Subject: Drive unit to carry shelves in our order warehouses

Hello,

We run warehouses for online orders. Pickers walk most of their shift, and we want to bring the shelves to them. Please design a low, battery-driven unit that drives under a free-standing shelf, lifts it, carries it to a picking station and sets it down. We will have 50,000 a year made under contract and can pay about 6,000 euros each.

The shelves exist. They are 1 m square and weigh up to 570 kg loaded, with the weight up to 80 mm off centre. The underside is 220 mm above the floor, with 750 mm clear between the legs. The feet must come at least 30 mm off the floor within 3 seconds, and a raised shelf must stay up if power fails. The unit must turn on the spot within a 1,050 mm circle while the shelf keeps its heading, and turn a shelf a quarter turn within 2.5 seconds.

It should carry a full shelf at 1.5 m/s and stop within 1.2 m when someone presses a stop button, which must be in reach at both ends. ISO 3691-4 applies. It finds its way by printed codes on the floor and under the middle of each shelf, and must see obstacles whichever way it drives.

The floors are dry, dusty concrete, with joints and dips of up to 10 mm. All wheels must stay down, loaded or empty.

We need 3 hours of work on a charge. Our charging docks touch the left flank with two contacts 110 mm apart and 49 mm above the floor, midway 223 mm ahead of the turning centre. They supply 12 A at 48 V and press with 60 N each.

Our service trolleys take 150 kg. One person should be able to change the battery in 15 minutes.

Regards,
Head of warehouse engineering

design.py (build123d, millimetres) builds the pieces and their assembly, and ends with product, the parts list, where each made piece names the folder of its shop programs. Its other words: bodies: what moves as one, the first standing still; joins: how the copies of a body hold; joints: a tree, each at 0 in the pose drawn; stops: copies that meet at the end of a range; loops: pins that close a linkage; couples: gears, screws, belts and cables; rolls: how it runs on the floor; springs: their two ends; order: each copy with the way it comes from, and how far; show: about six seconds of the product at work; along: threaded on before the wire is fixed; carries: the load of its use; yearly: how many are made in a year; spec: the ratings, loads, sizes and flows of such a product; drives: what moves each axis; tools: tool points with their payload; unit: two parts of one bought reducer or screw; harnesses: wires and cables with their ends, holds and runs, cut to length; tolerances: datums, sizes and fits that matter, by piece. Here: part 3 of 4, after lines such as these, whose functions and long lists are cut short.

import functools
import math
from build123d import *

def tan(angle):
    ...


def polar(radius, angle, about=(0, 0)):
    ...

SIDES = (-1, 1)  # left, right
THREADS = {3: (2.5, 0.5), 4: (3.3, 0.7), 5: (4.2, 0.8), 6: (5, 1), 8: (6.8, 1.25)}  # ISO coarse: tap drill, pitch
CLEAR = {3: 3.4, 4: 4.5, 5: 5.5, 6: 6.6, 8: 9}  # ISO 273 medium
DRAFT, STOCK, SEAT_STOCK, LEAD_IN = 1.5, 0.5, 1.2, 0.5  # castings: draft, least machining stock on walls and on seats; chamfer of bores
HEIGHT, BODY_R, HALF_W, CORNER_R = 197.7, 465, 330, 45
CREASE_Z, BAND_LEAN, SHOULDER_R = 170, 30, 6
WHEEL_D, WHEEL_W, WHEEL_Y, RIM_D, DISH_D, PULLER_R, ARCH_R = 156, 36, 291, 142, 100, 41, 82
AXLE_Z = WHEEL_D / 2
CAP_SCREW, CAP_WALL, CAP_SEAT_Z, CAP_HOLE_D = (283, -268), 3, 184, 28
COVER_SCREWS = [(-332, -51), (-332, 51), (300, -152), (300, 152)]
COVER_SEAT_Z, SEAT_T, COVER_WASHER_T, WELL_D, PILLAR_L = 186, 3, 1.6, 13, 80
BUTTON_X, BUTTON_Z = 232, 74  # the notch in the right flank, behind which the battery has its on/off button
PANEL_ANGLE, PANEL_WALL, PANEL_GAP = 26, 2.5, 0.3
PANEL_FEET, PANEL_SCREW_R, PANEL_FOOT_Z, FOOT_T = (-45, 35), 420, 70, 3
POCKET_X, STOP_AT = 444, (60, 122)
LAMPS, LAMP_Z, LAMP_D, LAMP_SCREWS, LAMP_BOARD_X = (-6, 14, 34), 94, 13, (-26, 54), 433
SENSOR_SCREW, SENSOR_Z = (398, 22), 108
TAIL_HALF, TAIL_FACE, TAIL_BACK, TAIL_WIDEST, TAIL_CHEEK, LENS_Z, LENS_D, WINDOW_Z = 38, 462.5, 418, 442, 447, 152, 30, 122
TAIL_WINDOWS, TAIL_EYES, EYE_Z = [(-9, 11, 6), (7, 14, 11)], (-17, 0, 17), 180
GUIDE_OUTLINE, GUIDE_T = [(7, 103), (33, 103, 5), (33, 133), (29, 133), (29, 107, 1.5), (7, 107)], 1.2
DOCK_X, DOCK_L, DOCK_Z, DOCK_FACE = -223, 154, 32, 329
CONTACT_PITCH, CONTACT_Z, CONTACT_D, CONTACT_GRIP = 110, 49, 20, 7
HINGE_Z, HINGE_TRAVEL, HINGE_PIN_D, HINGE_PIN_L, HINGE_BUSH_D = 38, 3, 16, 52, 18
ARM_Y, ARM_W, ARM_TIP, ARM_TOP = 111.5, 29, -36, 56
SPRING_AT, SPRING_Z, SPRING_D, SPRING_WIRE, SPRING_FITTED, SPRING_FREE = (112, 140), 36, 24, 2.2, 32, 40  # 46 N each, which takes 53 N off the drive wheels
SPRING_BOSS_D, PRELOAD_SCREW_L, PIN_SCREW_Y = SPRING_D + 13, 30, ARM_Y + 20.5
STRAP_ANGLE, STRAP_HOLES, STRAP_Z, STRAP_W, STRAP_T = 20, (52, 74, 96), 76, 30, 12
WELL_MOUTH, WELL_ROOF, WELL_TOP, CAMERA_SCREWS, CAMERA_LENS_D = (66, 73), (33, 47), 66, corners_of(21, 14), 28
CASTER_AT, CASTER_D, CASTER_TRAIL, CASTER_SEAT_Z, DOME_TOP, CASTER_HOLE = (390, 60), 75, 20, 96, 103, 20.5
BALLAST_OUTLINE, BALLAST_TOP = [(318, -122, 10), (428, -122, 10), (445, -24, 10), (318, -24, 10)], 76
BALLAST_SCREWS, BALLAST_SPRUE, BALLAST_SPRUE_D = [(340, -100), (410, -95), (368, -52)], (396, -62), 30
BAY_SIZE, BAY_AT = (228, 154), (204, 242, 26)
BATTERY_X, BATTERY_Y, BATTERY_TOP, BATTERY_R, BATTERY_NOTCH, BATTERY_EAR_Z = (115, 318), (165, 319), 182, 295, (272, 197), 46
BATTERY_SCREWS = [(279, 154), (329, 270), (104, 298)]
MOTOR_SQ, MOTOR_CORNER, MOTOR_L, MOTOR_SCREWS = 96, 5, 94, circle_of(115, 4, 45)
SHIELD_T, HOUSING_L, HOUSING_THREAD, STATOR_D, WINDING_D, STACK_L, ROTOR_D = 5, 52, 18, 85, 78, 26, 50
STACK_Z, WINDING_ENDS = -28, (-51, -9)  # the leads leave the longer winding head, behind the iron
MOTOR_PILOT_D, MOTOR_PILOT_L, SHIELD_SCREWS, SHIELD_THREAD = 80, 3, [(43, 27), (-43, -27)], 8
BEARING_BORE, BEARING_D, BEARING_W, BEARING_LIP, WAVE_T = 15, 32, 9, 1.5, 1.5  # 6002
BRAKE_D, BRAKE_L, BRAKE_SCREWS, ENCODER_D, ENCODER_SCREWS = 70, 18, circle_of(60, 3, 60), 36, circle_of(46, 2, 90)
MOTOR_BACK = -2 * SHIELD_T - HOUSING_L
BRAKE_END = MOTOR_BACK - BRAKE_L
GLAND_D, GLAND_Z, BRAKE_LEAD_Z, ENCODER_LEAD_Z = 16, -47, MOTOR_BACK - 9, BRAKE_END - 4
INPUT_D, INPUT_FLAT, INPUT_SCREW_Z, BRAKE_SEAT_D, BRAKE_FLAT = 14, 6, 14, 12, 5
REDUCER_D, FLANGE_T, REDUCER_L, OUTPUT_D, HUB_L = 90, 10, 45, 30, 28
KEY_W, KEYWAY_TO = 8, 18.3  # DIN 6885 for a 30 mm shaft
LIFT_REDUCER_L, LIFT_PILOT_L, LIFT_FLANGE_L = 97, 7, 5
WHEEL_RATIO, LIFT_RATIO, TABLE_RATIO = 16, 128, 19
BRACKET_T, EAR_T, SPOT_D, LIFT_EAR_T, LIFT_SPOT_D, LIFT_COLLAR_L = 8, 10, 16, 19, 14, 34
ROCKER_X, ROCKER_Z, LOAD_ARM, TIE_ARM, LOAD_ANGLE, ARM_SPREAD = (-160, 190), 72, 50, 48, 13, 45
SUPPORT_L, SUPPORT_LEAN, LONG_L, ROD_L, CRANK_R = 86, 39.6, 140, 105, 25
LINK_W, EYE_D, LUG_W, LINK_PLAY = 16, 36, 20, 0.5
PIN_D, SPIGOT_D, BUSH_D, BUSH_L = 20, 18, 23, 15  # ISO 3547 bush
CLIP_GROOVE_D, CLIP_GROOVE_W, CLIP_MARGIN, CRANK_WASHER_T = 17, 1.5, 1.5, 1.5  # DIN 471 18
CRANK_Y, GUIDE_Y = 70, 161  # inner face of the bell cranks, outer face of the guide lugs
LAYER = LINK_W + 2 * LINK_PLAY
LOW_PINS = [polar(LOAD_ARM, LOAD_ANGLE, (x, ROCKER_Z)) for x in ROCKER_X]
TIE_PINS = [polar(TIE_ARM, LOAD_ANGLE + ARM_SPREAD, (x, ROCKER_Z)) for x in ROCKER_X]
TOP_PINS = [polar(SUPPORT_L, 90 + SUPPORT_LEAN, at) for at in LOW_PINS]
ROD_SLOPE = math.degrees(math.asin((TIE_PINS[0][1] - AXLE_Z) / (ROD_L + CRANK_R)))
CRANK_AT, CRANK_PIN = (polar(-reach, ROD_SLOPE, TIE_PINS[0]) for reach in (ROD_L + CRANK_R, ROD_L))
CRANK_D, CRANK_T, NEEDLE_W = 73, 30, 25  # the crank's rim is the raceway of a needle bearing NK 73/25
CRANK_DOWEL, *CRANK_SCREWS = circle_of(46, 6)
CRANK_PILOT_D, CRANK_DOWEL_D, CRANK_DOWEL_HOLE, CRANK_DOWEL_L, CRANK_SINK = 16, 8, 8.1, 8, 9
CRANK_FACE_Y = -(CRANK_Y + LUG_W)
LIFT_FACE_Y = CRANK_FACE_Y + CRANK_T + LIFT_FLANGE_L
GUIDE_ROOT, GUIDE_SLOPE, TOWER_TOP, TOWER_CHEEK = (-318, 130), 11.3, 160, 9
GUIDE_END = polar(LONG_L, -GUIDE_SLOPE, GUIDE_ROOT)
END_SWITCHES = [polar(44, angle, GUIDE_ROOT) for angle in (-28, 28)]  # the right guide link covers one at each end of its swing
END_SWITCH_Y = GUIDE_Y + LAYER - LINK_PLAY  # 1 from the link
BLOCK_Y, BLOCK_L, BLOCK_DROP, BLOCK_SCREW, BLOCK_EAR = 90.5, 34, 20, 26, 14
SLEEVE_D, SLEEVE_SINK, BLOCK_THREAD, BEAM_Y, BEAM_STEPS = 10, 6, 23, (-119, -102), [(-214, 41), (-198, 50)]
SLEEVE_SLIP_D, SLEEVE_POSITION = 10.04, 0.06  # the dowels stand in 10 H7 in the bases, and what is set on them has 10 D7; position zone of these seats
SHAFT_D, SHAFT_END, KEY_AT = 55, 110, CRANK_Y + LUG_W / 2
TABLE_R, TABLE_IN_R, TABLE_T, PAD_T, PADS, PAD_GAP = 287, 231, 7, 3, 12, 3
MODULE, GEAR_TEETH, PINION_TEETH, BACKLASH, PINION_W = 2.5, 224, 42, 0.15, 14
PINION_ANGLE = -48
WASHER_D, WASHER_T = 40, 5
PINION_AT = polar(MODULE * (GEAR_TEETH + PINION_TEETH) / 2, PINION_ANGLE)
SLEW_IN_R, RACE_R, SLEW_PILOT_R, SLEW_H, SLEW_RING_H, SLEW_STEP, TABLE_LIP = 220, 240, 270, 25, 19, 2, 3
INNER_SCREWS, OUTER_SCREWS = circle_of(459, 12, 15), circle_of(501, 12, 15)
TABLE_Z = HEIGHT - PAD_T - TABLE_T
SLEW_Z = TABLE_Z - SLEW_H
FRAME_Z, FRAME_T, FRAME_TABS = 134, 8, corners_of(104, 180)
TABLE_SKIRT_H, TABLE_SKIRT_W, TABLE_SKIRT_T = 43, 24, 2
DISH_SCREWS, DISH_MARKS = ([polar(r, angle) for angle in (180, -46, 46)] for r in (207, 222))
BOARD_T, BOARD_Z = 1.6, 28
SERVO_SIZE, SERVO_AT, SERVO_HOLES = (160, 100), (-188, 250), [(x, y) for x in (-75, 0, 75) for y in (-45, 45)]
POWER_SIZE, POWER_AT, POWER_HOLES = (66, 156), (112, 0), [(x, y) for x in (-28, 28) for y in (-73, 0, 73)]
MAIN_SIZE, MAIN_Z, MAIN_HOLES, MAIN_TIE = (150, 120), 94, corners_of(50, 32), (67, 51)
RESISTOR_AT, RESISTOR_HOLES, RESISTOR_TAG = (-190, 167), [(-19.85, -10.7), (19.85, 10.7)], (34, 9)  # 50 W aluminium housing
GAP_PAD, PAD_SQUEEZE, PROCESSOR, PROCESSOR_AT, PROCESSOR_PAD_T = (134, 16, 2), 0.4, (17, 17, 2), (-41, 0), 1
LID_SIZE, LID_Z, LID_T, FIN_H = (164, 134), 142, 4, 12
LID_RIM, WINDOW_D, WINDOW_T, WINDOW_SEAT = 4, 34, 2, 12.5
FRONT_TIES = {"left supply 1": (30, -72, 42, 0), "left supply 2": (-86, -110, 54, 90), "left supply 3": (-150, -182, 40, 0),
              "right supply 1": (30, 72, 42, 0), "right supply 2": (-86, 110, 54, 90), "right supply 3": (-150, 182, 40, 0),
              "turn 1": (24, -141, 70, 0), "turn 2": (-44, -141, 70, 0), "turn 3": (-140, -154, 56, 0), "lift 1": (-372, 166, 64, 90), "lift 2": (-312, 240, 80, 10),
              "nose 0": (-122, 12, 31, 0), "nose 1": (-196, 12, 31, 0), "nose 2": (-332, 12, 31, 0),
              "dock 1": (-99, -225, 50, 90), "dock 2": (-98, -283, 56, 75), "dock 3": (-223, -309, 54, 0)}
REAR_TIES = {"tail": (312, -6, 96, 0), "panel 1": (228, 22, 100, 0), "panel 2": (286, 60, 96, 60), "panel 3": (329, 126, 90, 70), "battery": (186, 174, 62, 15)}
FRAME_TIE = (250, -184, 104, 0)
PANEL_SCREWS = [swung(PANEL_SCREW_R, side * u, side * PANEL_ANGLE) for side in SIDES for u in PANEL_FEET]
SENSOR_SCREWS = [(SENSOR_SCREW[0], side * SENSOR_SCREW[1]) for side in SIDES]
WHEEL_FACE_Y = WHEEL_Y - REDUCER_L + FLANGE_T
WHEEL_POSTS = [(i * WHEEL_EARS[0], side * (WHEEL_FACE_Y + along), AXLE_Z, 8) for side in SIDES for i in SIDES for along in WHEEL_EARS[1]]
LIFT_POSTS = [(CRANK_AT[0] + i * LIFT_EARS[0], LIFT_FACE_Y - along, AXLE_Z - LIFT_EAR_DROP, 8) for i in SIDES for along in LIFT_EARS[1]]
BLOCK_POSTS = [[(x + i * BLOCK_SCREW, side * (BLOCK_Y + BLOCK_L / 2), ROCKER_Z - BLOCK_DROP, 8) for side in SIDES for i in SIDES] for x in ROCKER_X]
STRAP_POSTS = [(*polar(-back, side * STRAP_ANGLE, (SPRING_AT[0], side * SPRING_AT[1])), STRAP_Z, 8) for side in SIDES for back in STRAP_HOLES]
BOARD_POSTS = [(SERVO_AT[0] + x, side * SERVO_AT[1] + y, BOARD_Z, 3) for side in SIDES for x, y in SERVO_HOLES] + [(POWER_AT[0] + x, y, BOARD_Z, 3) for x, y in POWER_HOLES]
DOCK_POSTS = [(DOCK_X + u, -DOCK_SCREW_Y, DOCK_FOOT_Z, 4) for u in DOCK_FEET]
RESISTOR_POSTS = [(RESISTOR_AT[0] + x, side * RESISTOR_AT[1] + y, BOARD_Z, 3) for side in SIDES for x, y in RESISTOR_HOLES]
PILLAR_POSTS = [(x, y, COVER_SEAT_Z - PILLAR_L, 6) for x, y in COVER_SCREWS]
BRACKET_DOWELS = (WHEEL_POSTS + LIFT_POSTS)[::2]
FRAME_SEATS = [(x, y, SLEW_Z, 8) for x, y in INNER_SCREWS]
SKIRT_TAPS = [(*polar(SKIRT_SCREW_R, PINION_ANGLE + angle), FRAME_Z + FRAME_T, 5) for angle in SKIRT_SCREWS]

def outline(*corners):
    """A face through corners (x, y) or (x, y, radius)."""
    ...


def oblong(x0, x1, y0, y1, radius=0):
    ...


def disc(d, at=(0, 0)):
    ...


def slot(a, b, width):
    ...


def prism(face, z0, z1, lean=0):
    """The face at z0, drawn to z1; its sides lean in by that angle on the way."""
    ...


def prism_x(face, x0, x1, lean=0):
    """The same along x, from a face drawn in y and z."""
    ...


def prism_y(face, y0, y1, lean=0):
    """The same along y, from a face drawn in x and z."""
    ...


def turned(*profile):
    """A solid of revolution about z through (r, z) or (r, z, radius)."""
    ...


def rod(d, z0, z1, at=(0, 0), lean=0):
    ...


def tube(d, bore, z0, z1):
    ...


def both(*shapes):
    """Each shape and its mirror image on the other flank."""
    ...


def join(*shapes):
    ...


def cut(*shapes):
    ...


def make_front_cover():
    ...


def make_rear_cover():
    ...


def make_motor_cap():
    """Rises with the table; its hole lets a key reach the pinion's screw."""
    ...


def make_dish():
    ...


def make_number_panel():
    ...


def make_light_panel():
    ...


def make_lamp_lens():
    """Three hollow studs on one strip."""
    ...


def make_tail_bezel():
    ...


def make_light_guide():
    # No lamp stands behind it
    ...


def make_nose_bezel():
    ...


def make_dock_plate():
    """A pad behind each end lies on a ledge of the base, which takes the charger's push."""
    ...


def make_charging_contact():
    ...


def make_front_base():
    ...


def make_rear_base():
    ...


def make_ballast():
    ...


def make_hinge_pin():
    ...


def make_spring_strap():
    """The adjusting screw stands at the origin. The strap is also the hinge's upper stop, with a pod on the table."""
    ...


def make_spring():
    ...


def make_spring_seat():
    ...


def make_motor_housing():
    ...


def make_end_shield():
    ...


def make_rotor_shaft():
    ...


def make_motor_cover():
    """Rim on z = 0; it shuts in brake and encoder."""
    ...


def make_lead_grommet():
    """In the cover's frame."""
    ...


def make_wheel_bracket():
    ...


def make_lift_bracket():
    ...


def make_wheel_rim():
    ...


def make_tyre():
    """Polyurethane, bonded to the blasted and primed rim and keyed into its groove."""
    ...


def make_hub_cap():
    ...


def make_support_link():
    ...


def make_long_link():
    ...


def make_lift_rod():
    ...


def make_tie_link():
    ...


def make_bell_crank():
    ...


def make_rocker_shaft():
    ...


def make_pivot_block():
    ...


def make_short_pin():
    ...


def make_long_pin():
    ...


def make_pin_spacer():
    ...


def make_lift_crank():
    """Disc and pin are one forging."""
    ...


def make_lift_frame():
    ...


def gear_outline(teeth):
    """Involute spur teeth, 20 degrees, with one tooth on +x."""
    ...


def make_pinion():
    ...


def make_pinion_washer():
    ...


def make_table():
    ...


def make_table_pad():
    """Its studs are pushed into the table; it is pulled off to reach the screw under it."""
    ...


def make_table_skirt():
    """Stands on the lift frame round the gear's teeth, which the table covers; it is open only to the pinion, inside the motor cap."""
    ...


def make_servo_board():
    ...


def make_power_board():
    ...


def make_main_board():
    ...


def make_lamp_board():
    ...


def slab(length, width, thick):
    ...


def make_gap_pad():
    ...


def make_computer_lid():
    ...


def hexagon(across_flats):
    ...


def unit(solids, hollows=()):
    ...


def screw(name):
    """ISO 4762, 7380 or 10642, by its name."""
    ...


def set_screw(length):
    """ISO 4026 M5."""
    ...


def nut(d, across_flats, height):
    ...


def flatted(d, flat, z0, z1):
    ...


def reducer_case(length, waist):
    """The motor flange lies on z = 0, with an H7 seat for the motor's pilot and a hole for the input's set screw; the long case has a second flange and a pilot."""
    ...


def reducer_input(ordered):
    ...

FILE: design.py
def reducer_output(ordered, hub, grams):
    """Its keyed shaft ends just inside a hub of that length."""
    tip = REDUCER_L + hub - 1
    shape = unit([rod(70, 22.2, REDUCER_L - 2), rod(45, 40, REDUCER_L), rod(OUTPUT_D, 40, tip), prism(oblong(0, KEYWAY_TO - 0.3, -KEY_W / 2, KEY_W / 2), REDUCER_L, tip)],
                 [rod(8, tip - 19, tip), rod(12.4, 22, 32.2)])
    return shape, ordered, "steel", grams, [thread(8, (0, 0, tip), (0, 0, tip - 19))]


def slewing_outer_ring():
    land = turned((0, SLEW_STEP), (SLEW_PILOT_R, SLEW_STEP), (SLEW_PILOT_R, SLEW_H - LEAD_IN), (SLEW_PILOT_R - LEAD_IN, SLEW_H), (0, SLEW_H))
    return unit([prism(gear_outline(GEAR_TEETH), SLEW_STEP, SLEW_STEP + SLEW_RING_H), land], [rod(2 * RACE_R, 0, SLEW_H), *[rod(8, 0, SLEW_H, at) for at in OUTER_SCREWS]])


def dump_resistor():
    reach, height = RESISTOR_TAG
    return unit([prism(oblong(-25, 25, -7, 7), 0, 15), prism(oblong(-25, 25, -14.5, 14.5, 2), 0, 2), prism_x(disc(3, (0, height - 1.5)), -reach - 1.5, reach + 1.5)],
                [rod(CLEAR[3], 0, 2, at) for at in RESISTOR_HOLES])


def depth_camera(body, *optics):
    x, y = SENSOR_SCREW
    seat_z = SENSOR_Z + FOOT_T
    ears = both(prism(oblong(x - 5, x + 5, y - 7, y + 7), seat_z, seat_z + 3), prism(oblong(x + 5, 414, y - 7, y + 7), seat_z + 1, seat_z + 3))
    return unit([body, *optics, *ears], [rod(CLEAR[5], seat_z, seat_z + 3, at) for at in SENSOR_SCREWS])


def battery():
    (x0, x1), (y0, y1), (u, v), foot = BATTERY_X, BATTERY_Y, BATTERY_NOTCH, BAY_AT[2]
    with BuildPart() as pack:
        add(prism(outline((x0, v), (u, v), (u, y0, 2), (x1, y0, 8), (x1, y1, 14), (x0, y1, 8)), foot, BATTERY_TOP))
        cut(rod(2 * BATTERY_R, foot, BATTERY_TOP), prism_x(outline((y1, CREASE_Z), (y1, BATTERY_TOP), (y1 - (BATTERY_TOP - CREASE_Z) * tan(BAND_LEAN), BATTERY_TOP)), x0, x1))
        join(*[prism(slot(at, polar(12, heading, at), 14), BATTERY_EAR_Z, BATTERY_EAR_Z + 5) for at, heading in zip(BATTERY_SCREWS, (80, 180, 0))])
        add(prism_y(disc(7, (BUTTON_X, BUTTON_Z)), y1, y1 + 4))
        cut(*[rod(CLEAR[6], foot, BATTERY_TOP, at) for at in BATTERY_SCREWS])
    return pack.part


def caster_fork():
    axle = (CASTER_TRAIL, CASTER_D / 2)
    leg = outline((-20, 84), (-20, 66), (axle[0] - 6, axle[1] - 12, 8), (axle[0] + 14, axle[1] - 10, 8), (20, 84))
    return unit([rod(76, 78, 86), rod(29.9, 86, 92), *both(prism_y(leg, 28, 32), prism_y(Pos(*axle) * hexagon(17), 32, 38)), prism_y(disc(11.9, axle), -28, 28)])


def caster_wheels():
    wheel = turned((6, 1), (CASTER_D / 2, 1, 4), (CASTER_D / 2, 27.5, 6), (6, 27.5))
    return unit([wheel, wheel.mirror(Plane.XY), tube(24, 12, -1, 1)])


# All screws in metal have a thread-locking patch, DIN 267-27.
SCREWS = {"Motor screw": "ISO4762 M6x35", "Lift motor screw": "ISO4762 M6x120", "Motor cover screw": "ISO4762 M6x20", "Brake screw": "ISO4762 M4x25",
          "Encoder screw": "ISO4762 M3x8", "Bracket screw": "ISO4762 M8x30", "Hub screw": "ISO10642 M8x25", "Crank screw": "ISO4762 M8x35",
          "Shield screw": "ISO10642 M3x12", "Lift bracket screw": "ISO4762 M8x40", "Resistor screw": "ISO4762 M3x8",
          "Block screw": "ISO4762 M8x35", "Ballast screw": "ISO7380 M8x20", "Strap screw": "ISO7380 M8x25", "Preload screw": f"ISO7380 M8x{PRELOAD_SCREW_L}",
          "Bearing screw": "ISO4762 M8x25", "Table screw": "ISO10642 M8x25", "Pinion screw": "ISO10642 M8x20", "Skirt screw": "ISO7380 M5x10",
          "Cover screw": "ISO7380 M6x16", "Foot screw": "ISO4762 M4x12", "Sensor screw": "ISO4762 M5x16", "Battery screw": "ISO4762 M6x16",
          "Board screw": "ISO4762 M3x6", "Camera screw": "ISO4762 M3x8", "Lid screw": "ISO4762 M4x60"}
MOTOR = "frameless brushless servo motor 85 x 26, 48 V 800 W, 2.4 N m"
BRAKE = "spring-applied brake 70 x 18, 12 V 8 W, 2.5 N m"  # stops a loaded unit at 1.5 to 1.7 m/s2, and holds the lift's crank with 320 N m
ENCODER = "magnetic absolute kit encoder 36 mm, RS-485, 5 V"
# The one cycloidal stage lies round the input hub, and the crossed-roller bearing in front of it.
REDUCER, TABLE_REDUCER = (f"flat cycloidal reducer size 90, {ratio}:1, sealed, keyed shaft in a crossed-roller bearing for 5 kN and 250 N m of tilt" for ratio in (WHEEL_RATIO, TABLE_RATIO))
LIFT_REDUCER = f"planetary reducer size 90, {LIFT_RATIO}:1, sealed, flange output, 250 N m, peak 420"
SLEW = f"sealed four-point slewing bearing 440 x 565 x 25 with external gear, module {MODULE}, {GEAR_TEETH} hardened teeth"
CASTER = "twin-wheel swivel castor 75 mm, M20 stem with hexagon socket, 400 kg at 6 km/h"
STOP = "emergency stop button 16 mm, 2 NC, 30 V 3 A"


def thread(d, a, b, male=False, pitch=None):
    return {"male": male, "d": d, "pitch": pitch or THREADS[d][1], "from": list(a), "to": list(b)}

@functools.cache
def bought():
    """Name: shape, what is ordered, finish, grams, threads. All inner units are."""
    lift_end, hub_ends = LIFT_REDUCER_L + LIFT_FLANGE_L, (BRAKE_END + 2, MOTOR_BACK - 2)
    tail_optics = [prism_x(disc(LENS_D, (0, LENS_Z)), 450, TAIL_FACE - 1), prism_x(disc(16, (0, LENS_Z)), TAIL_FACE - 1, TAIL_FACE + 0.5, 50), prism(oblong(425, 448, -26, 26), 160, 185),
                   *[prism_x(disc(6, (y, EYE_Z)), 448, 453) for y in TAIL_EYES],
                   *[prism_x(oblong(y - w / 2 + 0.4, y + w / 2 - 0.4, WINDOW_Z - h / 2 + 0.4, WINDOW_Z + h / 2 - 0.4, 1.5), 450, TAIL_FACE - 0.5) for y, w, h in TAIL_WINDOWS]]
    return {
        **{name: (screw(size), size) for name, size in SCREWS.items()},
        "Lamp screw": (unit([turned((0, -9.5), (0.3, -9.5), (1.45, -7.2), (1.45, 0), (2.75, 0), (2.75, 1.4), (1.8, 2.4), (0, 2.4))]), "TAPPING 2.9x9.5"),
        "Cover washer": (unit([tube(12, 6.4, 0, COVER_WASHER_T)]), "ISO7089 M6"),
        "Pin screw": (set_screw(12), "ISO4026 M5x12"),
        "Input screw": (set_screw(6), "ISO4026 M5x6"),
        "Caster nut": (unit([prism(hexagon(30), 0, 18), turned((0, 18), (14.1, 18), (12, 24), (0, 24))], [rod(20, 0, 24)]), "ISO7040 M20"),
        "Dowel sleeve": (unit([tube(SLEEVE_D, 8.3, 0, 2 * SLEEVE_SINK - 1)]), "hollow dowel 10 x 8.3 x 11", "steel", 2),
        "Wave washer": (unit([tube(BEARING_D - 0.5, BEARING_D - 5.5, 0, WAVE_T)]), "wave spring washer for a 6002 bearing, 3 free, 90 N at 1.5", "blackened steel", 0.6),
        "Processor pad": (slab(*PROCESSOR[:2], PROCESSOR_PAD_T), "thermal pad 17 x 17 x 1, soft silicone, tacky", "grey rubber", 0.6, [], "silicone"),
        "Lock nut": (nut(8, 13, 4), "ISO4035 M8"),
        "Contact nut": (nut(6, 10, 5.2), "ISO4032 M6"),
        "Bearing inner ring": (unit([tube(20.4, BEARING_BORE, 0, BEARING_W)]), "BEARING 6002"),
        "Bearing outer ring": (unit([tube(BEARING_D, 20.6, 0, BEARING_W)]), "BEARING 6002"),
        "Stator": (unit([tube(STATOR_D - 0.06, ROTOR_D + 1, STACK_Z - STACK_L / 2, STACK_Z + STACK_L / 2), tube(WINDING_D, 56, *WINDING_ENDS)]), MOTOR, "copper", 820),
        "Rotor": (unit([tube(ROTOR_D, 19.95, STACK_Z - STACK_L / 2, STACK_Z + STACK_L / 2)]), MOTOR, "steel", 320),
        "Brake": (unit([tube(BRAKE_D - 0.03, 25.1, BRAKE_END, MOTOR_BACK)], [*[rod(CLEAR[4], BRAKE_END, MOTOR_BACK, at) for at in BRAKE_SCREWS], *[rod(3, BRAKE_END, BRAKE_END + 8, at) for at in ENCODER_SCREWS]]),
                  BRAKE, "zinc steel", 400, [thread(3, (*at, BRAKE_END), (*at, BRAKE_END + 8)) for at in ENCODER_SCREWS]),
        "Brake hub": (unit([rod(25, *hub_ends)], [flatted(BRAKE_SEAT_D + 0.04, BRAKE_FLAT, *hub_ends)]), BRAKE, "steel", 45),
        "Encoder": (unit([rod(ENCODER_D, BRAKE_END - 9, BRAKE_END), prism(slot(*ENCODER_SCREWS, 8), BRAKE_END - 2, BRAKE_END), rod(25.06, BRAKE_END, BRAKE_END + 1.5)],
                         [rod(20.1, BRAKE_END - 8.3, BRAKE_END + 1.5), *[rod(CLEAR[3], BRAKE_END - 2, BRAKE_END, at) for at in ENCODER_SCREWS]]), ENCODER, "black plastic", 15),
        "Encoder magnet": (unit([tube(20, 8.04, BRAKE_END - 7, BRAKE_END - 1)]), ENCODER, "steel", 10),
        "Cable gland": (unit([rod(GLAND_D, -5, 0), prism(hexagon(19), 0, 3), rod(17, 3, 6), prism(hexagon(19), 6, 14)], [rod(10, -6, 14)]), "cable gland M16 x 1.5 for 5 to 10 mm", "nickel", 20,
                        [thread(GLAND_D, (0, 0, 0), (0, 0, -5), True, 1.5)]),
        "Reducer case": (reducer_case(REDUCER_L - 2, REDUCER_D - 0.03), REDUCER, "blackened steel", 1500),
        "Reducer input": reducer_input(REDUCER),
        "Reducer output": reducer_output(REDUCER, HUB_L, 790),
        "Table reducer case": (reducer_case(REDUCER_L - 2, REDUCER_D - 0.03), TABLE_REDUCER, "blackened steel", 1500),
        "Table reducer input": reducer_input(TABLE_REDUCER),
        "Table reducer output": reducer_output(TABLE_REDUCER, PINION_W, 710),
        "Lift reducer case": (reducer_case(LIFT_REDUCER_L, REDUCER_D), LIFT_REDUCER, "blackened steel", 2700),
        "Lift reducer input": reducer_input(LIFT_REDUCER),
        "Lift reducer output": (unit([rod(70, 22.2, lift_end), rod(CRANK_PILOT_D - 0.03, lift_end, lift_end + 5), rod(CRANK_DOWEL_D - 0.02, lift_end, lift_end + CRANK_DOWEL_L, CRANK_DOWEL)],
                                     [rod(12.4, 22, 32.2), *[rod(8, lift_end - 17, lift_end, at) for at in CRANK_SCREWS]]),
                                LIFT_REDUCER, "steel", 2200, [thread(8, (*at, lift_end), (*at, lift_end - 17)) for at in CRANK_SCREWS]),
        "Crank bearing": (unit([tube(REDUCER_D, CRANK_D, 0, NEEDLE_W)]), "needle roller bearing NK 73/25, 53 kN, greased", "steel", 300),
        "Crank washer": (unit([tube(25, SPIGOT_D, 0, CRANK_WASHER_T)]), "support washer DIN 988 S 18 x 25 x 1.5", "steel", 2.8),
        "Slewing inner ring": (unit([tube(2 * RACE_R - 0.1, 2 * SLEW_IN_R, 0, SLEW_RING_H)], [Pos(*at) * turned((0, 0), (4.5, 0), (4.5, 10), (7, 10), (7, 20), (0, 20)) for at in INNER_SCREWS]), SLEW, "steel", 4100),
        "Slewing outer ring": (slewing_outer_ring(), SLEW, "steel", 11100, [thread(8, (*at, SLEW_H), (*at, SLEW_STEP)) for at in OUTER_SCREWS]),
        "Caster stem": (unit([rod(76, 86.1, CASTER_SEAT_Z - 3), prism(hexagon(76), CASTER_SEAT_Z - 3, CASTER_SEAT_Z), rod(20, CASTER_SEAT_Z, CASTER_SEAT_Z + 32)],
                             [rod(30, 86, 92.1), prism(hexagon(10), CASTER_SEAT_Z + 22, CASTER_SEAT_Z + 32)]), CASTER, "zinc steel", 450,
                        [thread(20, (0, 0, CASTER_SEAT_Z), (0, 0, CASTER_SEAT_Z + 32), True, 2.5)]),
        "Caster fork": (caster_fork(), CASTER, "zinc steel", 550),
        "Caster wheels": (caster_wheels(), CASTER, "dark grey plastic", 900),
        "Hinge bush": (unit([tube(HINGE_BUSH_D, HINGE_PIN_D + 0.08, -11, 0), tube(24, HINGE_PIN_D + 0.08, 0, 1)]), "flanged PTFE-lined bronze bush ISO 3547 16 x 18 x 12", "bronze", 7),
        "Link bush": (unit([tube(BUSH_D, PIN_D, -BUSH_L / 2, BUSH_L / 2)]), "PTFE-lined bronze bush ISO 3547 20 x 23 x 15", "bronze", 12),
        "Circlip": (unit([tube(22.5, 17, -1.2, 0)], [prism(oblong(0, 12, -1, 1), -1.2, 0)]), "circlip DIN 471 18 x 1.2", "blackened steel", 1.1),
        "Key": (unit([prism_x(oblong(-KEY_W / 2, KEY_W / 2, -LUG_W / 2, LUG_W / 2), OUTPUT_D / 2 - 4, OUTPUT_D / 2 + 3)]), "parallel key DIN 6885 B 8 x 7 x 20", "steel", 9),
        "Pillar": (unit([prism(hexagon(10), 0, PILLAR_L), rod(6, -10, 0)], [rod(6, PILLAR_L - 14, PILLAR_L)]), "hexagon spacer M6 x 80, male and female", "zinc steel", 53,
                   [thread(6, (0, 0, 0), (0, 0, -10), True), thread(6, (0, 0, PILLAR_L), (0, 0, PILLAR_L - 14))]),
        "Tie mount": (unit([prism(oblong(-6, 6, -4, 4), 0, 6), rod(5.09, -7, 0)], [prism(oblong(-3, 3, -4, 4), 2, 4.2)]), "push-in cable tie mount for a 5 mm hole, PA66", "black plastic", 0.6),
        "Battery": (battery(), "lithium-ion battery pack 48 V 30 Ah with management board, protection, on/off button, 60 A time-lag fuse, thermistor and keyed sockets",
                    "dark grey plastic", 8500),
        "Dump resistor": (dump_resistor(), "aluminium-housed wirewound resistor 3.9 ohm 50 W, 1200 J a pulse", "aluminium", 32),
        "Camera window": (unit([rod(WINDOW_D, 0, WINDOW_T)]), "glass window 34 x 2, anti-reflection coated", "clear", 4.5, [], "glass"),
        "Code camera": (unit([prism(oblong(-26, 26, -19, 19, 4), 0, 3), prism(oblong(-15, 15, -15, 15, 2), 3, 21), rod(CAMERA_LENS_D, -12, 0)], [rod(20, -12, -10), *[rod(CLEAR[3], 0, 3, at) for at in CAMERA_SCREWS]]),
                        "code-reading camera with ring light, USB, 5 V 2 W", "black plastic", 60),
        "Tail camera": (depth_camera(prism(oblong(412, 457, -30, 30, 3), SENSOR_Z + 4, 168), *tail_optics), "time-of-flight obstacle camera, USB, 5 V 4 W", "dark grey plastic", 260),
        "Nose camera": (depth_camera(prism(oblong(412, 446.5, -36, 36, 3), SENSOR_Z + 4, 143), *[prism_x(disc(d, (y, 129)), 440, 450) for y, d in ((-21, 14), (0, 10), (21, 14))]),
                        "stereo obstacle camera, USB, 5 V 4 W", "dark grey plastic", 150),
        "Stop button": (unit([turned((0, -30), (7.5, -30), (7.5, -12), (8, -12), (8, 0), (11, 0), (11, 3), (7, 3), (7, 6), (13, 6), (13, 13, 4), (0, 13))]), STOP, "red plastic", 20,
                        [thread(16, (0, 0, 0), (0, 0, -12), True, 1)]),
        "Stop button nut": (nut(16, 19, 4), "panel nut M16 x 1", "black plastic", 1, [thread(16, (0, 0, 0), (0, 0, 4), False, 1)]),
        "End switch": (unit([rod(8, 0, 30)]), "inductive proximity sensor M8 x 30, 2 mm range, PNP, 12 V", "nickel", 15, [thread(8, (0, 0, 30), (0, 0, 0), True, 1)]),
        "End switch nut": (nut(8, 13, 4), "lock nut M8 x 1", "nickel", 3, [thread(8, (0, 0, 0), (0, 0, 4), False, 1)]),
        "Processor": (slab(*PROCESSOR), "application processor, system-in-package with DRAM, flash and its own regulators, BGA 17 x 17, 3.3 V 3 W", "black plastic", 1.5),
    }


# ---------------------------------------------------------------- where the copies stand

def on_y(at, y, side, x_dir=(1, 0, 0)):
    """At (x, z) and y, with its z toward that flank."""
    return Plane((at[0], y, at[1]), x_dir, (0, side, 0)).location


def on_x(x, y, z, way=1, across=1):
    return Plane((x, y, z), (0, across, 0), (way, 0, 0)).location


FLIP = Rot(180, 0, 0)
ENDS = (Rot(0, 0, 180), Rot(0, 0, 0))  # front, rear
MOTORS = [*[on_y((0, AXLE_Z), side * (WHEEL_Y - REDUCER_L), side, (-1, 0, 0)) for side in SIDES],  # left wheel, right wheel, lift, table
          on_y(CRANK_AT, LIFT_FACE_Y + LIFT_REDUCER_L, -1, (-1, 0, 0)), Pos(*PINION_AT, FRAME_Z - FLANGE_T)]
GEARED = [MOTORS[0], MOTORS[1], MOTORS[3]]
OUTPUTS = [MOTORS[0], MOTORS[1], MOTORS[3] * Rot(0, 0, PINION_ANGLE + 180 / PINION_TEETH)]
HUBS = [place * Pos(0, 0, REDUCER_L) for place in OUTPUTS]
LIFT_OUTPUT = MOTORS[2] * Rot(0, 0, 180 + ROD_SLOPE)
CRANK = LIFT_OUTPUT * Pos(0, 0, LIFT_REDUCER_L + LIFT_FLANGE_L)
CRANK_END = CRANK * Pos(CRANK_R, 0, CRANK_T + LAYER)
MOTOR_BACKS = [place * Pos(0, 0, MOTOR_BACK) * FLIP for place in MOTORS]
SHIELDS = [place * end for place in MOTORS for end in (FLIP, Pos(0, 0, MOTOR_BACK))]
BEARINGS = [place * Pos(0, 0, BEARING_LIP + WAVE_T * (k % 2)) for k, place in enumerate(SHIELDS)]
LOAD_WAY = (polar(1, LOAD_ANGLE)[0], 0, polar(1, LOAD_ANGLE)[1])
ROCKERS = [on_y((x, ROCKER_Z), 0, 1, LOAD_WAY) for x in ROCKER_X]
BLOCKS = [on_y((x, ROCKER_Z), side * BLOCK_Y, side, (-side, 0, 0)) for x in ROCKER_X for side in SIDES]
OUTER_Y = CRANK_Y + LUG_W
SUPPORTS = [(low, top, side * (CRANK_Y - LAYER / 2)) for low, top in zip(LOW_PINS, TOP_PINS) for side in SIDES]  # links: from, to, y
LONG_LINKS = [(GUIDE_ROOT, GUIDE_END, side * (GUIDE_Y + LAYER / 2)) for side in SIDES]
ROD = (CRANK_PIN, TIE_PINS[0], CRANK_FACE_Y - LAYER / 2)  # next to crank and bell crank; the ties run outside it
TIES = [(*TIE_PINS, side * (OUTER_Y + 1.5 * LAYER)) for side in SIDES]
ALL_LINKS = [*SUPPORTS, *LONG_LINKS, ROD, *TIES]
SHORT_PINS = [*[on_y(at, side * CRANK_Y, -side) for at in LOW_PINS + TOP_PINS for side in SIDES], *[on_y(GUIDE_END, side * GUIDE_Y, side) for side in SIDES]]
LONG_PINS = [*[on_y(GUIDE_ROOT, side * GUIDE_Y, side) for side in SIDES], *[on_y(at, side * OUTER_Y, side) for at in TIE_PINS for side in SIDES]]
RESISTORS = [Pos(RESISTOR_AT[0], side * RESISTOR_AT[1], BOARD_Z) for side in SIDES]
CASTERS = [Pos(end * CASTER_AT[0], end * CASTER_AT[1]) for end in SIDES]
SPRINGS = [Pos(SPRING_AT[0], side * SPRING_AT[1]) * Rot(0, 0, side * STRAP_ANGLE) for side in SIDES]
TURNED = Rot(0, 0, PINION_ANGLE)
LIGHTS = [end * Rot(0, 0, PANEL_ANGLE) for end in ENDS]
DOCK = Pos(DOCK_X, 0) * Rot(0, 0, -90)
CONTACTS = [DOCK * on_x(DOCK_FACE, side * CONTACT_PITCH / 2, CONTACT_Z) for side in SIDES]
SERVOS = [Pos(SERVO_AT[0], side * SERVO_AT[1], BOARD_Z) * Rot(0, 0, 90 + 90 * side) for side in SIDES]
COVER_SEATS = [Pos(*at, COVER_SEAT_Z + SEAT_T) for at in COVER_SCREWS + DISH_SCREWS] + [Pos(*CAP_SCREW, CAP_SEAT_Z + SEAT_T)]
CAMERAS = [Pos(0, 0, WELL_TOP), Pos(0, 0, LID_Z) * FLIP]  # floor, pod
TIE_MOUNTS = {**{name: Pos(x, y, z) * Rot(0, 0, heading) for name, (x, y, z, heading) in (FRONT_TIES | REAR_TIES).items()},
              "turn 0": Pos(*FRAME_TIE[:3]) * Rot(0, 0, FRAME_TIE[3]) * FLIP, "computer": Pos(*MAIN_TIE, MAIN_Z + BOARD_T)}


def link_place(a, b, y):
    return on_y(a, y, 1, (b[0] - a[0], 0, b[1] - a[1]))


def on_posts(posts, grip):
    return [Pos(x, y, top + grip) for x, y, top, _ in posts]


def copies(piece, places):
    """A made piece, or the name of a bought one, at each place."""
    shape = bought()[piece][0] if isinstance(piece, str) else piece
    return [place * shape for place in places]


if __name__ == "__main__":
    assembly = Compound(children=[
        make_front_base(),  # Front base-1
        make_rear_base(),  # Rear base-1
        make_ballast(),  # Ballast-1
        *copies("Ballast screw", [Pos(*at, BALLAST_TOP + 5) for at in BALLAST_SCREWS]),  # Ballast screw
        *copies("Caster stem", CASTERS),  # Caster stem
        *copies("Caster fork", CASTERS),  # Caster fork
        *copies("Caster wheels", [place * on_y((CASTER_TRAIL, CASTER_D / 2), 0, 1) for place in CASTERS]),  # Caster wheels
        *copies("Caster nut", [place * Pos(0, 0, DOME_TOP) for place in CASTERS]),  # Caster nut
        *copies("Hinge bush", [on_y((0, HINGE_Z), side * ARM_Y + way * ARM_W / 2, way) for side in SIDES for way in SIDES]),  # Hinge bush
        *copies(make_hinge_pin(), [on_y((0, HINGE_Z), side * ARM_Y, side) for side in SIDES]),  # Hinge pin
        *copies("Pin screw", [Pos(0, side * PIN_SCREW_Y, HINGE_Z - HINGE_PIN_D / 2 - 12) * FLIP for side in SIDES]),  # Pin screw
        *copies(make_spring(), [place * Pos(0, 0, SPRING_Z) for place in SPRINGS]),  # Spring
        *copies(make_spring_seat(), [place * Pos(0, 0, SPRING_Z + SPRING_FITTED) for place in SPRINGS]),  # Spring seat
        *copies(make_spring_strap(), [place * Pos(0, 0, STRAP_Z) for place in SPRINGS]),  # Spring strap
        *copies("Strap screw", on_posts(STRAP_POSTS, STRAP_T)),  # Strap screw
        *copies("Preload screw", [place * Pos(0, 0, SPRING_Z + SPRING_FITTED + 1 + PRELOAD_SCREW_L) for place in SPRINGS]),  # Preload screw
        *copies("Lock nut", [place * Pos(0, 0, STRAP_Z + STRAP_T) for place in SPRINGS]),  # Lock nut
        *copies(make_motor_housing(), [place * Pos(0, 0, MOTOR_BACK + SHIELD_T) for place in MOTORS]),  # Motor housing
        *copies(make_end_shield(), SHIELDS),  # End shield
        *copies("Shield screw", [place * Pos(*at) * FLIP for place in SHIELDS for at in SHIELD_SCREWS]),  # Shield screw
        *copies("Bearing inner ring", BEARINGS),  # Bearing inner ring
        *copies("Bearing outer ring", BEARINGS),  # Bearing outer ring
        *copies("Wave washer", [place * Pos(0, 0, BEARING_LIP) for place in SHIELDS[1::2]]),  # Wave washer
        *copies(make_rotor_shaft(), MOTORS),  # Rotor shaft
        *copies("Stator", MOTORS),  # Stator
        *copies("Rotor", MOTORS),  # Rotor
        *copies("Brake", MOTORS),  # Brake
        *copies("Brake hub", MOTORS),  # Brake hub
        *copies("Brake screw", [place * Pos(*at, BRAKE_L) for place in MOTOR_BACKS for at in BRAKE_SCREWS]),  # Brake screw
        *copies("Encoder", MOTORS),  # Encoder
        *copies("Encoder magnet", MOTORS),  # Encoder magnet
        *copies("Encoder screw", [place * Pos(*at, BRAKE_L + 2) for place in MOTOR_BACKS for at in ENCODER_SCREWS]),  # Encoder screw
        *copies(make_motor_cover(), MOTOR_BACKS),  # Motor cover
        *copies(make_lead_grommet(), MOTOR_BACKS),  # Lead grommet
        *copies("Motor cover screw", [place * Pos(*at, SHIELD_T) for place in MOTOR_BACKS for at in MOTOR_SCREWS]),  # Motor cover screw
        *copies("Cable gland", [place * on_x(MOTOR_SQ / 2, 0, GLAND_Z) for place in MOTORS]),  # Cable gland
        *copies("Reducer case", GEARED[:2]),  # Reducer case
        *copies("Reducer input", GEARED[:2]),  # Reducer input
        *copies("Reducer output", OUTPUTS[:2]),  # Reducer output
        *copies("Table reducer case", GEARED[2:]),  # Table reducer case
        *copies("Table reducer input", GEARED[2:]),  # Table reducer input
        *copies("Table reducer output", OUTPUTS[2:]),  # Table reducer output
        *copies("Input screw", [place * on_x(INPUT_FLAT + 6, 0, INPUT_SCREW_Z) for place in MOTORS]),  # Input screw
        *copies("Motor screw", [place * Pos(*at, FLANGE_T + grip) for place, grip in zip(GEARED, (BRACKET_T, BRACKET_T, FRAME_T)) for at in MOTOR_SCREWS]),  # Motor screw
        *copies(make_wheel_bracket(), [on_y((0, AXLE_Z), side * WHEEL_FACE_Y, side, (-side, 0, 0)) for side in SIDES]),  # Wheel bracket
        *copies(make_wheel_rim(), HUBS[:2]),  # Wheel rim
        *copies(make_tyre(), HUBS[:2]),  # Tyre
        *copies(make_hub_cap(), [place * Pos(0, 0, HUB_L) for place in HUBS[:2]]),  # Hub cap
        *copies("Hub screw", [place * Pos(0, 0, WHEEL_W) for place in HUBS[:2]]),  # Hub screw
        *copies("Lift reducer case", [MOTORS[2]]),  # Lift reducer case
        *copies("Lift reducer input", [MOTORS[2]]),  # Lift reducer input
        *copies("Lift reducer output", [LIFT_OUTPUT]),  # Lift reducer output
        on_y(CRANK_AT, LIFT_FACE_Y, -1) * make_lift_bracket(),  # Lift bracket-1
        *copies("Lift motor screw", [MOTORS[2] * Pos(*at, LIFT_REDUCER_L + BRACKET_T) for at in MOTOR_SCREWS]),  # Lift motor screw
        *copies("Bracket screw", on_posts(WHEEL_POSTS, EAR_T)),  # Bracket screw
        *copies("Lift bracket screw", on_posts(LIFT_POSTS, LIFT_EAR_T)),  # Lift bracket screw
        *copies("Crank bearing", [MOTORS[2] * Pos(0, 0, LIFT_REDUCER_L + LIFT_PILOT_L)]),  # Crank bearing
        CRANK * make_lift_crank(),  # Lift crank-1
        *copies("Crank screw", [CRANK * Pos(*at, CRANK_T - CRANK_SINK) for at in CRANK_SCREWS]),  # Crank screw
        *copies("Crank washer", [CRANK_END]),  # Crank washer
        *copies(make_rocker_shaft(), ROCKERS),  # Rocker shaft
        *copies("Key", [place * Pos(0, 0, side * KEY_AT) for place in ROCKERS for side in SIDES]),  # Key
        *copies(make_bell_crank(), [place * Pos(0, 0, side * (CRANK_Y + LUG_W / 2)) for place in ROCKERS for side in SIDES]),  # Bell crank
        *copies(make_pivot_block(), BLOCKS),  # Pivot block
        *copies("Dowel sleeve", on_posts(BLOCK_POSTS[0] + BLOCK_POSTS[1] + BRACKET_DOWELS, -SLEEVE_SINK)),  # Dowel sleeve
        *copies("Block screw", on_posts(BLOCK_POSTS[0] + BLOCK_POSTS[1], BLOCK_EAR)),  # Block screw
        *copies(make_support_link(), [link_place(*at) for at in SUPPORTS]),  # Support link
        *copies(make_long_link(), [link_place(*at) for at in LONG_LINKS]),  # Long link
        link_place(*ROD) * make_lift_rod(),  # Lift rod-1
        *copies(make_tie_link(), [link_place(*at) for at in TIES]),  # Tie link
        *copies("Link bush", [on_y(at, y, 1) for *eyes, y in ALL_LINKS for at in eyes] + [place * Pos(0, 0, 1 + BUSH_L / 2) for place in BLOCKS]),  # Link bush
        *copies(make_short_pin(), SHORT_PINS),  # Short pin
        *copies(make_long_pin(), LONG_PINS),  # Long pin
        *copies(make_pin_spacer(), [place * Pos(0, 0, LINK_PLAY) for place in LONG_PINS[3:]]),  # Pin spacer
        *copies("Circlip", [place * Pos(0, 0, -LUG_W - 0.15) for place in SHORT_PINS + LONG_PINS] + [CRANK_END * Pos(0, 0, CRANK_WASHER_T + 0.15) * FLIP]),  # Circlip
        *copies("End switch", [on_y(at, END_SWITCH_Y, 1) for at in END_SWITCHES]),  # End switch
        *copies("End switch nut", [on_y((x, z), GUIDE_Y + LAYER + TOWER_CHEEK + (TOWER_TOP - z + 6.5) * tan(DRAFT), 1) for x, z in END_SWITCHES]),  # End switch nut
        make_lift_frame(),  # Lift frame-1
        *copies("Slewing inner ring", [Pos(0, 0, SLEW_Z)]),  # Slewing inner ring
        *copies("Slewing outer ring", [TURNED * Pos(0, 0, SLEW_Z)]),  # Slewing outer ring
        *copies("Bearing screw", on_posts(FRAME_SEATS, 10)),  # Bearing screw
        TURNED * Pos(0, 0, FRAME_Z + FRAME_T) * make_table_skirt(),  # Table skirt-1
        *copies("Skirt screw", on_posts(SKIRT_TAPS, TABLE_SKIRT_T)),  # Skirt screw
        HUBS[2] * make_pinion(),  # Pinion-1
        HUBS[2] * Pos(0, 0, PINION_W) * make_pinion_washer(),  # Pinion washer-1
        *copies("Pinion screw", [HUBS[2] * Pos(0, 0, PINION_W + WASHER_T)]),  # Pinion screw
        TURNED * Pos(0, 0, TABLE_Z) * make_table(),  # Table-1
        *copies("Table screw", [TURNED * Pos(*at, TABLE_Z + TABLE_T) for at in OUTER_SCREWS]),  # Table screw
        *copies(make_table_pad(), [TURNED * Rot(0, 0, (k + 0.5) * 360 / PADS) * Pos(0, 0, HEIGHT - PAD_T) for k in range(PADS)]),  # Table pad
        *copies("Battery", [Pos()]),  # Battery
        *copies("Battery screw", [Pos(*at, BATTERY_EAR_Z + 5) for at in BATTERY_SCREWS]),  # Battery screw
        *copies(make_gap_pad(), [place * Pos(0, 0, PAD_SQUEEZE - GAP_PAD[2]) for place in SERVOS]),  # Gap pad
        *copies(make_servo_board(), SERVOS),  # Servo board
        Pos(*POWER_AT, BOARD_Z) * make_power_board(),  # Power board-1
        *copies("Board screw", on_posts(BOARD_POSTS, BOARD_T)),  # Board screw
        *copies("Dump resistor", RESISTORS),  # Dump resistor
        *copies("Resistor screw", on_posts(RESISTOR_POSTS, 2)),  # Resistor screw
        Pos(0, 0, MAIN_Z) * make_main_board(),  # Main board-1
        *copies("Processor", [Pos(*PROCESSOR_AT, MAIN_Z + BOARD_T)]),  # Processor
        *copies("Processor pad", [Pos(*PROCESSOR_AT, MAIN_Z + BOARD_T + PROCESSOR[2])]),  # Processor pad
        Pos(0, 0, LID_Z) * make_computer_lid(),  # Computer lid-1
        *copies("Camera window", [Pos(0, 0, LID_Z + WINDOW_SEAT)]),  # Camera window
        *copies("Lid screw", [Pos(*at, LID_Z + LID_T) for at in MAIN_HOLES]),  # Lid screw
        *copies("Code camera", CAMERAS),  # Code camera
        *copies("Camera screw", [place * Pos(*at, 3) for place in CAMERAS for at in CAMERA_SCREWS]),  # Camera screw
        DOCK * make_dock_plate(),  # Dock plate-1
        *copies(make_charging_contact(), CONTACTS),  # Charging contact
        *copies("Contact nut", [place * Pos(0, 0, -CONTACT_GRIP - behind) * FLIP for behind in (0, 6.2) for place in CONTACTS]),  # Contact nut
        *copies(make_number_panel(), [end * Rot(0, 0, -PANEL_ANGLE) for end in ENDS]),  # Number panel
        *copies(make_light_panel(), LIGHTS),  # Light panel
        *copies(make_lamp_lens(), [place * on_x(POCKET_X - PANEL_WALL, LAMPS[1], LAMP_Z) for place in LIGHTS]),  # Lamp lens
        *copies(make_lamp_board(), [place * on_x(LAMP_BOARD_X, LAMPS[1], LAMP_Z, -1) for place in LIGHTS]),  # Lamp board
        *copies("Lamp screw", [place * on_x(LAMP_BOARD_X - BOARD_T, u, LAMP_Z, -1) for place in LIGHTS for u in LAMP_SCREWS]),  # Lamp screw
        *copies("Stop button", [place * on_x(POCKET_X, *STOP_AT) for place in LIGHTS]),  # Stop button
        *copies("Stop button nut", [place * on_x(POCKET_X - PANEL_WALL, *STOP_AT, -1) for place in LIGHTS]),  # Stop button nut
        *copies("Foot screw", [end * Pos(*at, PANEL_FOOT_Z + FOOT_T) for end in ENDS for at in PANEL_SCREWS] + on_posts(DOCK_POSTS, FOOT_T)),  # Foot screw
        ENDS[0] * make_nose_bezel(),  # Nose bezel-1
        *copies("Nose camera", ENDS[:1]),  # Nose camera
        make_tail_bezel(),  # Tail bezel-1
        *copies(make_light_guide(), [on_x(TAIL_FACE - 0.8 + GUIDE_T / 2, 0, 0, side, side) for side in SIDES]),  # Light guide
        *copies("Tail camera", ENDS[1:]),  # Tail camera
        *copies("Sensor screw", [end * Pos(*at, SENSOR_Z + FOOT_T + 3) for end in ENDS for at in SENSOR_SCREWS]),  # Sensor screw
        *copies("Tie mount", TIE_MOUNTS.values()),  # Tie mount
        *copies("Pillar", on_posts(PILLAR_POSTS, 0)),  # Pillar
        make_front_cover(),  # Front cover-1
        make_rear_cover(),  # Rear cover-1
        make_dish(),  # Dish-1
        make_motor_cap(),  # Motor cap-1
        *copies("Cover washer", COVER_SEATS),  # Cover washer
        *copies("Cover screw", [place * Pos(0, 0, COVER_WASHER_T) for place in COVER_SEATS]),  # Cover screw
    ])


# ---------------------------------------------------------------- the product

ORANGE, BLACK = "#f57a14 plastic", "black plastic"

CAST, DIE_CAST, FORGED = ("aluminium A356", "aluminium"), ("aluminium A380", "aluminium"), ("steel C45", "zinc steel")
MADE = {
    "Front base": CAST, "Rear base": CAST, "Ballast": ("cast iron", "black paint"), "Hinge pin": ("alloy steel 42CrMo4", "steel"),
    "Spring": ("spring steel", "steel"), "Spring seat": ("cold-heading steel C10C", "zinc steel"), "Spring strap": ("structural steel S355", "zinc steel"),
    "Motor housing": ("aluminium 6063-T6", "aluminium"), "End shield": DIE_CAST, "Rotor shaft": ("steel C45", "steel"), "Motor cover": DIE_CAST, "Lead grommet": ("rubber EPDM", "black rubber"),
    "Wheel bracket": CAST, "Lift bracket": CAST, "Wheel rim": ("cast iron", "black paint"), "Tyre": ("TPU", "#33353a plastic"), "Hub cap": ("free-cutting steel 11SMnPb30", "zinc steel"),
    "Lift crank": ("case-hardening steel 16MnCr5", "steel"), "Rocker shaft": ("steel C45", "steel"), "Bell crank": FORGED, "Pivot block": ("aluminium 6061-T6", "aluminium"),
    "Support link": FORGED, "Long link": FORGED, "Lift rod": FORGED, "Tie link": FORGED, "Short pin": ("alloy steel 42CrMo4", "steel"), "Long pin": ("alloy steel 42CrMo4", "steel"),
    "Pin spacer": ("mild steel S235", "zinc steel"), "Lift frame": CAST, "Table skirt": ("aluminium 6063-T6", "aluminium"),
    "Pinion": ("case-hardening steel 16MnCr5", "blackened steel"), "Pinion washer": ("structural steel S355", "blackened steel"),
    "Table": ("aluminium A356", "black paint"), "Table pad": ("rubber NBR", "black rubber"), "Gap pad": ("silicone", "grey rubber"),
    "Servo board": ("FR4", "green plastic"), "Power board": ("FR4", "green plastic"), "Main board": ("FR4", "green plastic"), "Lamp board": ("FR4", "green plastic"),
    "Computer lid": ("aluminium A380", "dark grey paint"), "Dock plate": ("PA6-GF30 V0", "grey plastic"), "Charging contact": ("brass C260", "nickel"),
    "Number panel": ("PC-ABS", BLACK), "Light panel": ("PC-ABS", BLACK), "Lamp lens": ("PC", "white plastic"), "Nose bezel": ("PC-ABS", BLACK),
    "Tail bezel": ("PC-ABS", BLACK), "Light guide": ("PC", "light grey plastic"),
    "Front cover": ("PC-ABS", ORANGE), "Rear cover": ("PC-ABS", ORANGE), "Dish": ("PC-ABS", BLACK), "Motor cap": ("PC-ABS", ORANGE),
}
UP, DOWN, LEFT, RIGHT = [0, 0, 1], [0, 0, -1], [0, -1, 0], [0, 1, 0]
ROTORS = ["left rotor", "right rotor", "lift rotor", "table rotor"]
SUPPORT_BODIES = [f"{end} {side} support" for end in ("front", "rear") for side in ("left", "right")]
LINK_BODIES = SUPPORT_BODIES + ["left guide", "right guide", "rod", "left tie", "right tie"]
LINKS = [f"{name}-{k + 1}" for name, count in (("Support link", 4), ("Long link", 2), ("Lift rod", 1), ("Tie link", 2)) for k in range(count)]
REDUCER_OF = ["Reducer {}-1", "Reducer {}-2", "Lift reducer {}-1", "Table reducer {}-1"]
MOUNT_OF = {name: f"Tie mount-{k + 1}" for k, name in enumerate(TIE_MOUNTS)}
BELL_CRANKS = [f"Bell crank-{k}" for k in (1, 2, 3, 4)]
PIN_SEATS = {f"{pin}-{k}": name for pin, seats in (("Short pin", BELL_CRANKS + ["Lift frame-1"] * 6), ("Long pin", ["Front base-1"] * 2 + BELL_CRANKS)) for k, name in enumerate(seats, 1)}
CRANK_CLIP = f"Circlip-{len(PIN_SEATS) + 1}"
CLIP_OF = {pin: f"Circlip-{k + 1}" for k, pin in enumerate(PIN_SEATS)}


def run(name, first, last):
    return [f"{name}-{k}" for k in range(first, last + 1)]


def share(name, k, each):
    """The copies of the k-th set."""
    return run(name, (k - 1) * each + 1, k * each)


def nth(k, *names):
    return [f"{name}-{k}" for name in names]


def point(place, *at):
    return [round(v, 3) for v in (place * Pos(*at)).position]


def way(place, *direction):
    return [round(v, 6) for v in (place * Pos(*direction)).position - place.position]


def motor_fixed(k):
    return [*nth(k, "Motor housing", "Stator", "Brake", "Encoder", "Motor cover", "Lead grommet", "Cable gland", "Wave washer"), *share("End shield", k, 2), *share("Bearing outer ring", k, 2),
            *share("Shield screw", k, 4), *share("Brake screw", k, 3), *share("Encoder screw", k, 2), *share("Motor cover screw", k, 4), REDUCER_OF[k - 1].format("case")]


def pins_in(*seats):
    return [name for pin, seated in PIN_SEATS.items() if seated in seats for name in (pin, CLIP_OF[pin])]


def light_panel_copies(k):
    return [*nth(k, "Light panel", "Lamp lens", "Lamp board", "Stop button", "Stop button nut"), *share("Lamp screw", k, 2)]


def put(names, source=None, travel=60):
    return {"put": [names] if isinstance(names, str) else names, **({"from": source, "travel": travel} if source else {})}


def group(name, *steps):
    return {"group": name, "steps": list(steps)}


def pinned(pin, source, *way_out):
    """The circlip is brought along that way to the pin's end, and pushed into its groove."""
    return [put(pin, source, 60 if "Long" in pin else 43), {"put": [CLIP_OF[pin]], "path": [[-3.3 * v for v in source], *way_out]}]


def bushed(k):
    return group(LINK_BODIES[k - 1], put(LINKS[k - 1]), put(share("Link bush", k, 2), RIGHT, 20))


def gearmotor_steps(k):
    place = MOTORS[k - 1]
    front, back, side = way(place, 0, 0, 1), way(place, 0, 0, -1), way(place, 1, 0, 0)
    return [put(f"Motor housing-{k}"), put(f"Stator-{k}", front), put(f"End shield-{2 * k}", back, 20), put(share("Shield screw", 2 * k, 2), back, 20), put(f"Wave washer-{k}", front),
            group(f"armature {k}", put(f"Rotor shaft-{k}"), put(f"Rotor-{k}", back, 80),
                  put(nth(2 * k - 1, "Bearing inner ring", "Bearing outer ring"), front, 40), put(nth(2 * k, "Bearing inner ring", "Bearing outer ring"), back, 50)),
            put(f"@armature {k}", front, 100), put(f"End shield-{2 * k - 1}", front, 40), put(share("Shield screw", 2 * k - 1, 2), front, 40),
            put(nth(k, "Brake", "Brake hub"), back, 40), put(share("Brake screw", k, 3), back, 40),
            put(nth(k, "Encoder", "Encoder magnet"), back, 20), put(share("Encoder screw", k, 2), back, 20),
            group(f"motor cover {k}", put(f"Motor cover-{k}"), put(f"Lead grommet-{k}", front, 35)),
            put(f"@motor cover {k}", back, 40), put(share("Motor cover screw", k, 4), back, 50), put(f"Cable gland-{k}", side, 20),
            put([REDUCER_OF[k - 1].format(part) for part in ("case", "input", "output")], front, 30), put(f"Input screw-{k}", side)]


def wheel_steps(k, out):
    return [group(f"wheel drive {k}", *gearmotor_steps(k), put(f"Wheel bracket-{k}", out), put(share("Motor screw", k, 4), out, 80)),
            put(share("Dowel sleeve", 4 + k, 2), UP, 30), put(f"@wheel drive {k}", UP, 150), put(share("Bracket screw", k, 4), UP, 90),
            group(f"wheel {k}", put(f"Wheel rim-{k}"), put(f"Tyre-{k}") | {"in_place": "poured"}), put(f"@wheel {k}", out), put(f"Hub cap-{k}", out, 40), put(f"Hub screw-{k}", out, 50)]


def rocker_steps(k):
    steps = [put(f"Rocker shaft-{k}"), put(share("Key", k, 2), list(LOAD_WAY), 20)]
    for j, out, inward in ((2 * k - 1, LEFT, RIGHT), (2 * k, RIGHT, LEFT)):
        steps += [put(f"Bell crank-{j}", out), bushed(j), put(f"@{LINK_BODIES[j - 1]}", inward, 20), *pinned(f"Short pin-{j}", inward),
                  group(f"pivot block {j}", put(f"Pivot block-{j}"), put(f"Link bush-{18 + j}", inward, 25)), put(f"@pivot block {j}", out, 30)]
    return [put(share("Dowel sleeve", k, 4), UP, 30), group(f"rocker {k}", *steps), put(f"@rocker {k}", UP, 150), put(share("Block screw", k, 4), UP, 140)]


def panel_steps(k):
    out, inward = way(LIGHTS[k - 1], 1, 0, 0), way(LIGHTS[k - 1], -1, 0, 0)
    return [group(f"light panel {k}", put(f"Light panel-{k}"), put(f"Stop button-{k}", out), put(f"Stop button nut-{k}", inward, 40), put(f"Lamp lens-{k}", inward, 40),
                  put(f"Lamp board-{k}", inward, 40), put(share("Lamp screw", k, 2), inward, 40)),
            put(f"@light panel {k}", UP, 120), put(f"Number panel-{k}", UP, 120), put(share("Foot screw", k, 4), UP, 120)]


def caster_steps(k):
    return [put(nth(k, "Caster stem", "Caster fork", "Caster wheels"), DOWN, 120), put(f"Caster nut-{k}", UP)]


def hinge(name, on, moves, at, axis=RIGHT, **more):
    return {"name": name, "type": "hinge", "on": on, "moves": moves, "at": list(at), "axis": axis, **more}


def eye(k, end):
    """The middle of the first or second eye of a link."""
    *eyes, y = ALL_LINKS[k]
    return [eyes[end][0], y, eyes[end][1]]


LINK_ENDS = [("front rocker", "lift frame")] * 2 + [("rear rocker", "lift frame")] * 2 + [("front", "lift frame")] * 2 + [("crank", "front rocker")] + [("front rocker", "rear rocker")] * 2
MOTOR_TORQUE, MOTOR_PEAK, MOTOR_RPM = 2.4, 6, 3330  # N m


def drive(joint, k, ratio, efficiency, speed=None, limit=math.inf):
    return {"joint": joint, "by": nth(k, "Stator", "Rotor"), "rated": round(MOTOR_TORQUE * ratio * efficiency), "peak": min(round(MOTOR_PEAK * ratio * efficiency), limit),
            "speed": speed or round(MOTOR_RPM * 6 / ratio), "brake": True}


def dowel_seats(places):
    return {"features": [{"at": list(at), "size": "H7", "position": SLEEVE_POSITION} for at in places]}


def base_seats(posts):
    return dowel_seats((x, y, top - SLEEVE_SINK / 2) for x, y, top, _ in posts)


def sole_seats(across, sole, along):
    return dowel_seats((side * across, sole + SLEEVE_SINK / 2, along) for side in SIDES)


# Supply: the battery gives 48 V, 45 A (96 A for seconds) through its own 60 A fuse; the button in the right flank switches it on and off. Behind the DC contactor
# each servo board has 30 A through a 35 A time-lag fuse, and a chopper that feeds its dump resistor from 57 V. The charging contacts feed 12 A through
# an ideal diode and a 15 A fuse; a service supply on them runs a unit whose pack is dead, to release its brakes and lower its pod.
# The power board makes 12 V, fused at 3 A (logic); polyfuses branch off +12V_A (lamps, end switches, contactor) and +12V_B (ENABLE). The main board makes
# 5 V 3 A (cameras) and 3.3 V 2 A, and each servo board 12 V 2 A from its switched 48 V (gate drivers, brakes) and 5 V (encoders).
# Left servo board: axis 2 left wheel, axis 1 turntable, front lamp. Right servo board: axis 1 right wheel, axis 2 lift, both end switches.
# Each axis has a bridge for 19 A (48 A peak), a brake output and an RS-485 encoder input, and harnesses named for it. At rated torque and speed
# a wheel draws 19 A from the bus, the lift 11 A and the turntable 9 A. The four cameras and the rear lamp hang on the main board.
# Stop: one contact of each button lies in series with the contactor's coil (STOP_A), the other with ENABLE, without which the gate drivers and
# the servo boards' 12 V are off and the brakes fall in, even while a coasting motor feeds the bus. A bus that stays up then tells of a welded contactor.
CHASSIS_DONE, FRAME_PINNED, PACK_FITTED = "Sensor screw-4", "Circlip-10", "Battery screw-3"
PACK_SOCKETS = (BATTERY_NOTCH[0], (BATTERY_Y[0] + BATTERY_NOTCH[1]) / 2)
PHASE_COLOURS, SIGNAL_COLOURS = ("brown", "black", "grey"), ("red", "black", "orange", "yellow", "green", "blue", "violet", "grey", "white")


def socket(board_name, ref, **more):
    return {"board": board_name, "ref": ref, **more}


def end_on(copy, by, place, at, out, row, **more):
    return {"on": copy, "by": by, "at": point(place, *at), "out": way(place, *out), "row": way(place, *row), **more}


def ties(d, *names, aside=0):
    return {name: {"tie": MOUNT_OF[name], "at": point(TIE_MOUNTS[name], 0, aside, 6.2 + d / 2), "along": way(TIE_MOUNTS[name], 1, 0, 0)} for name in names}
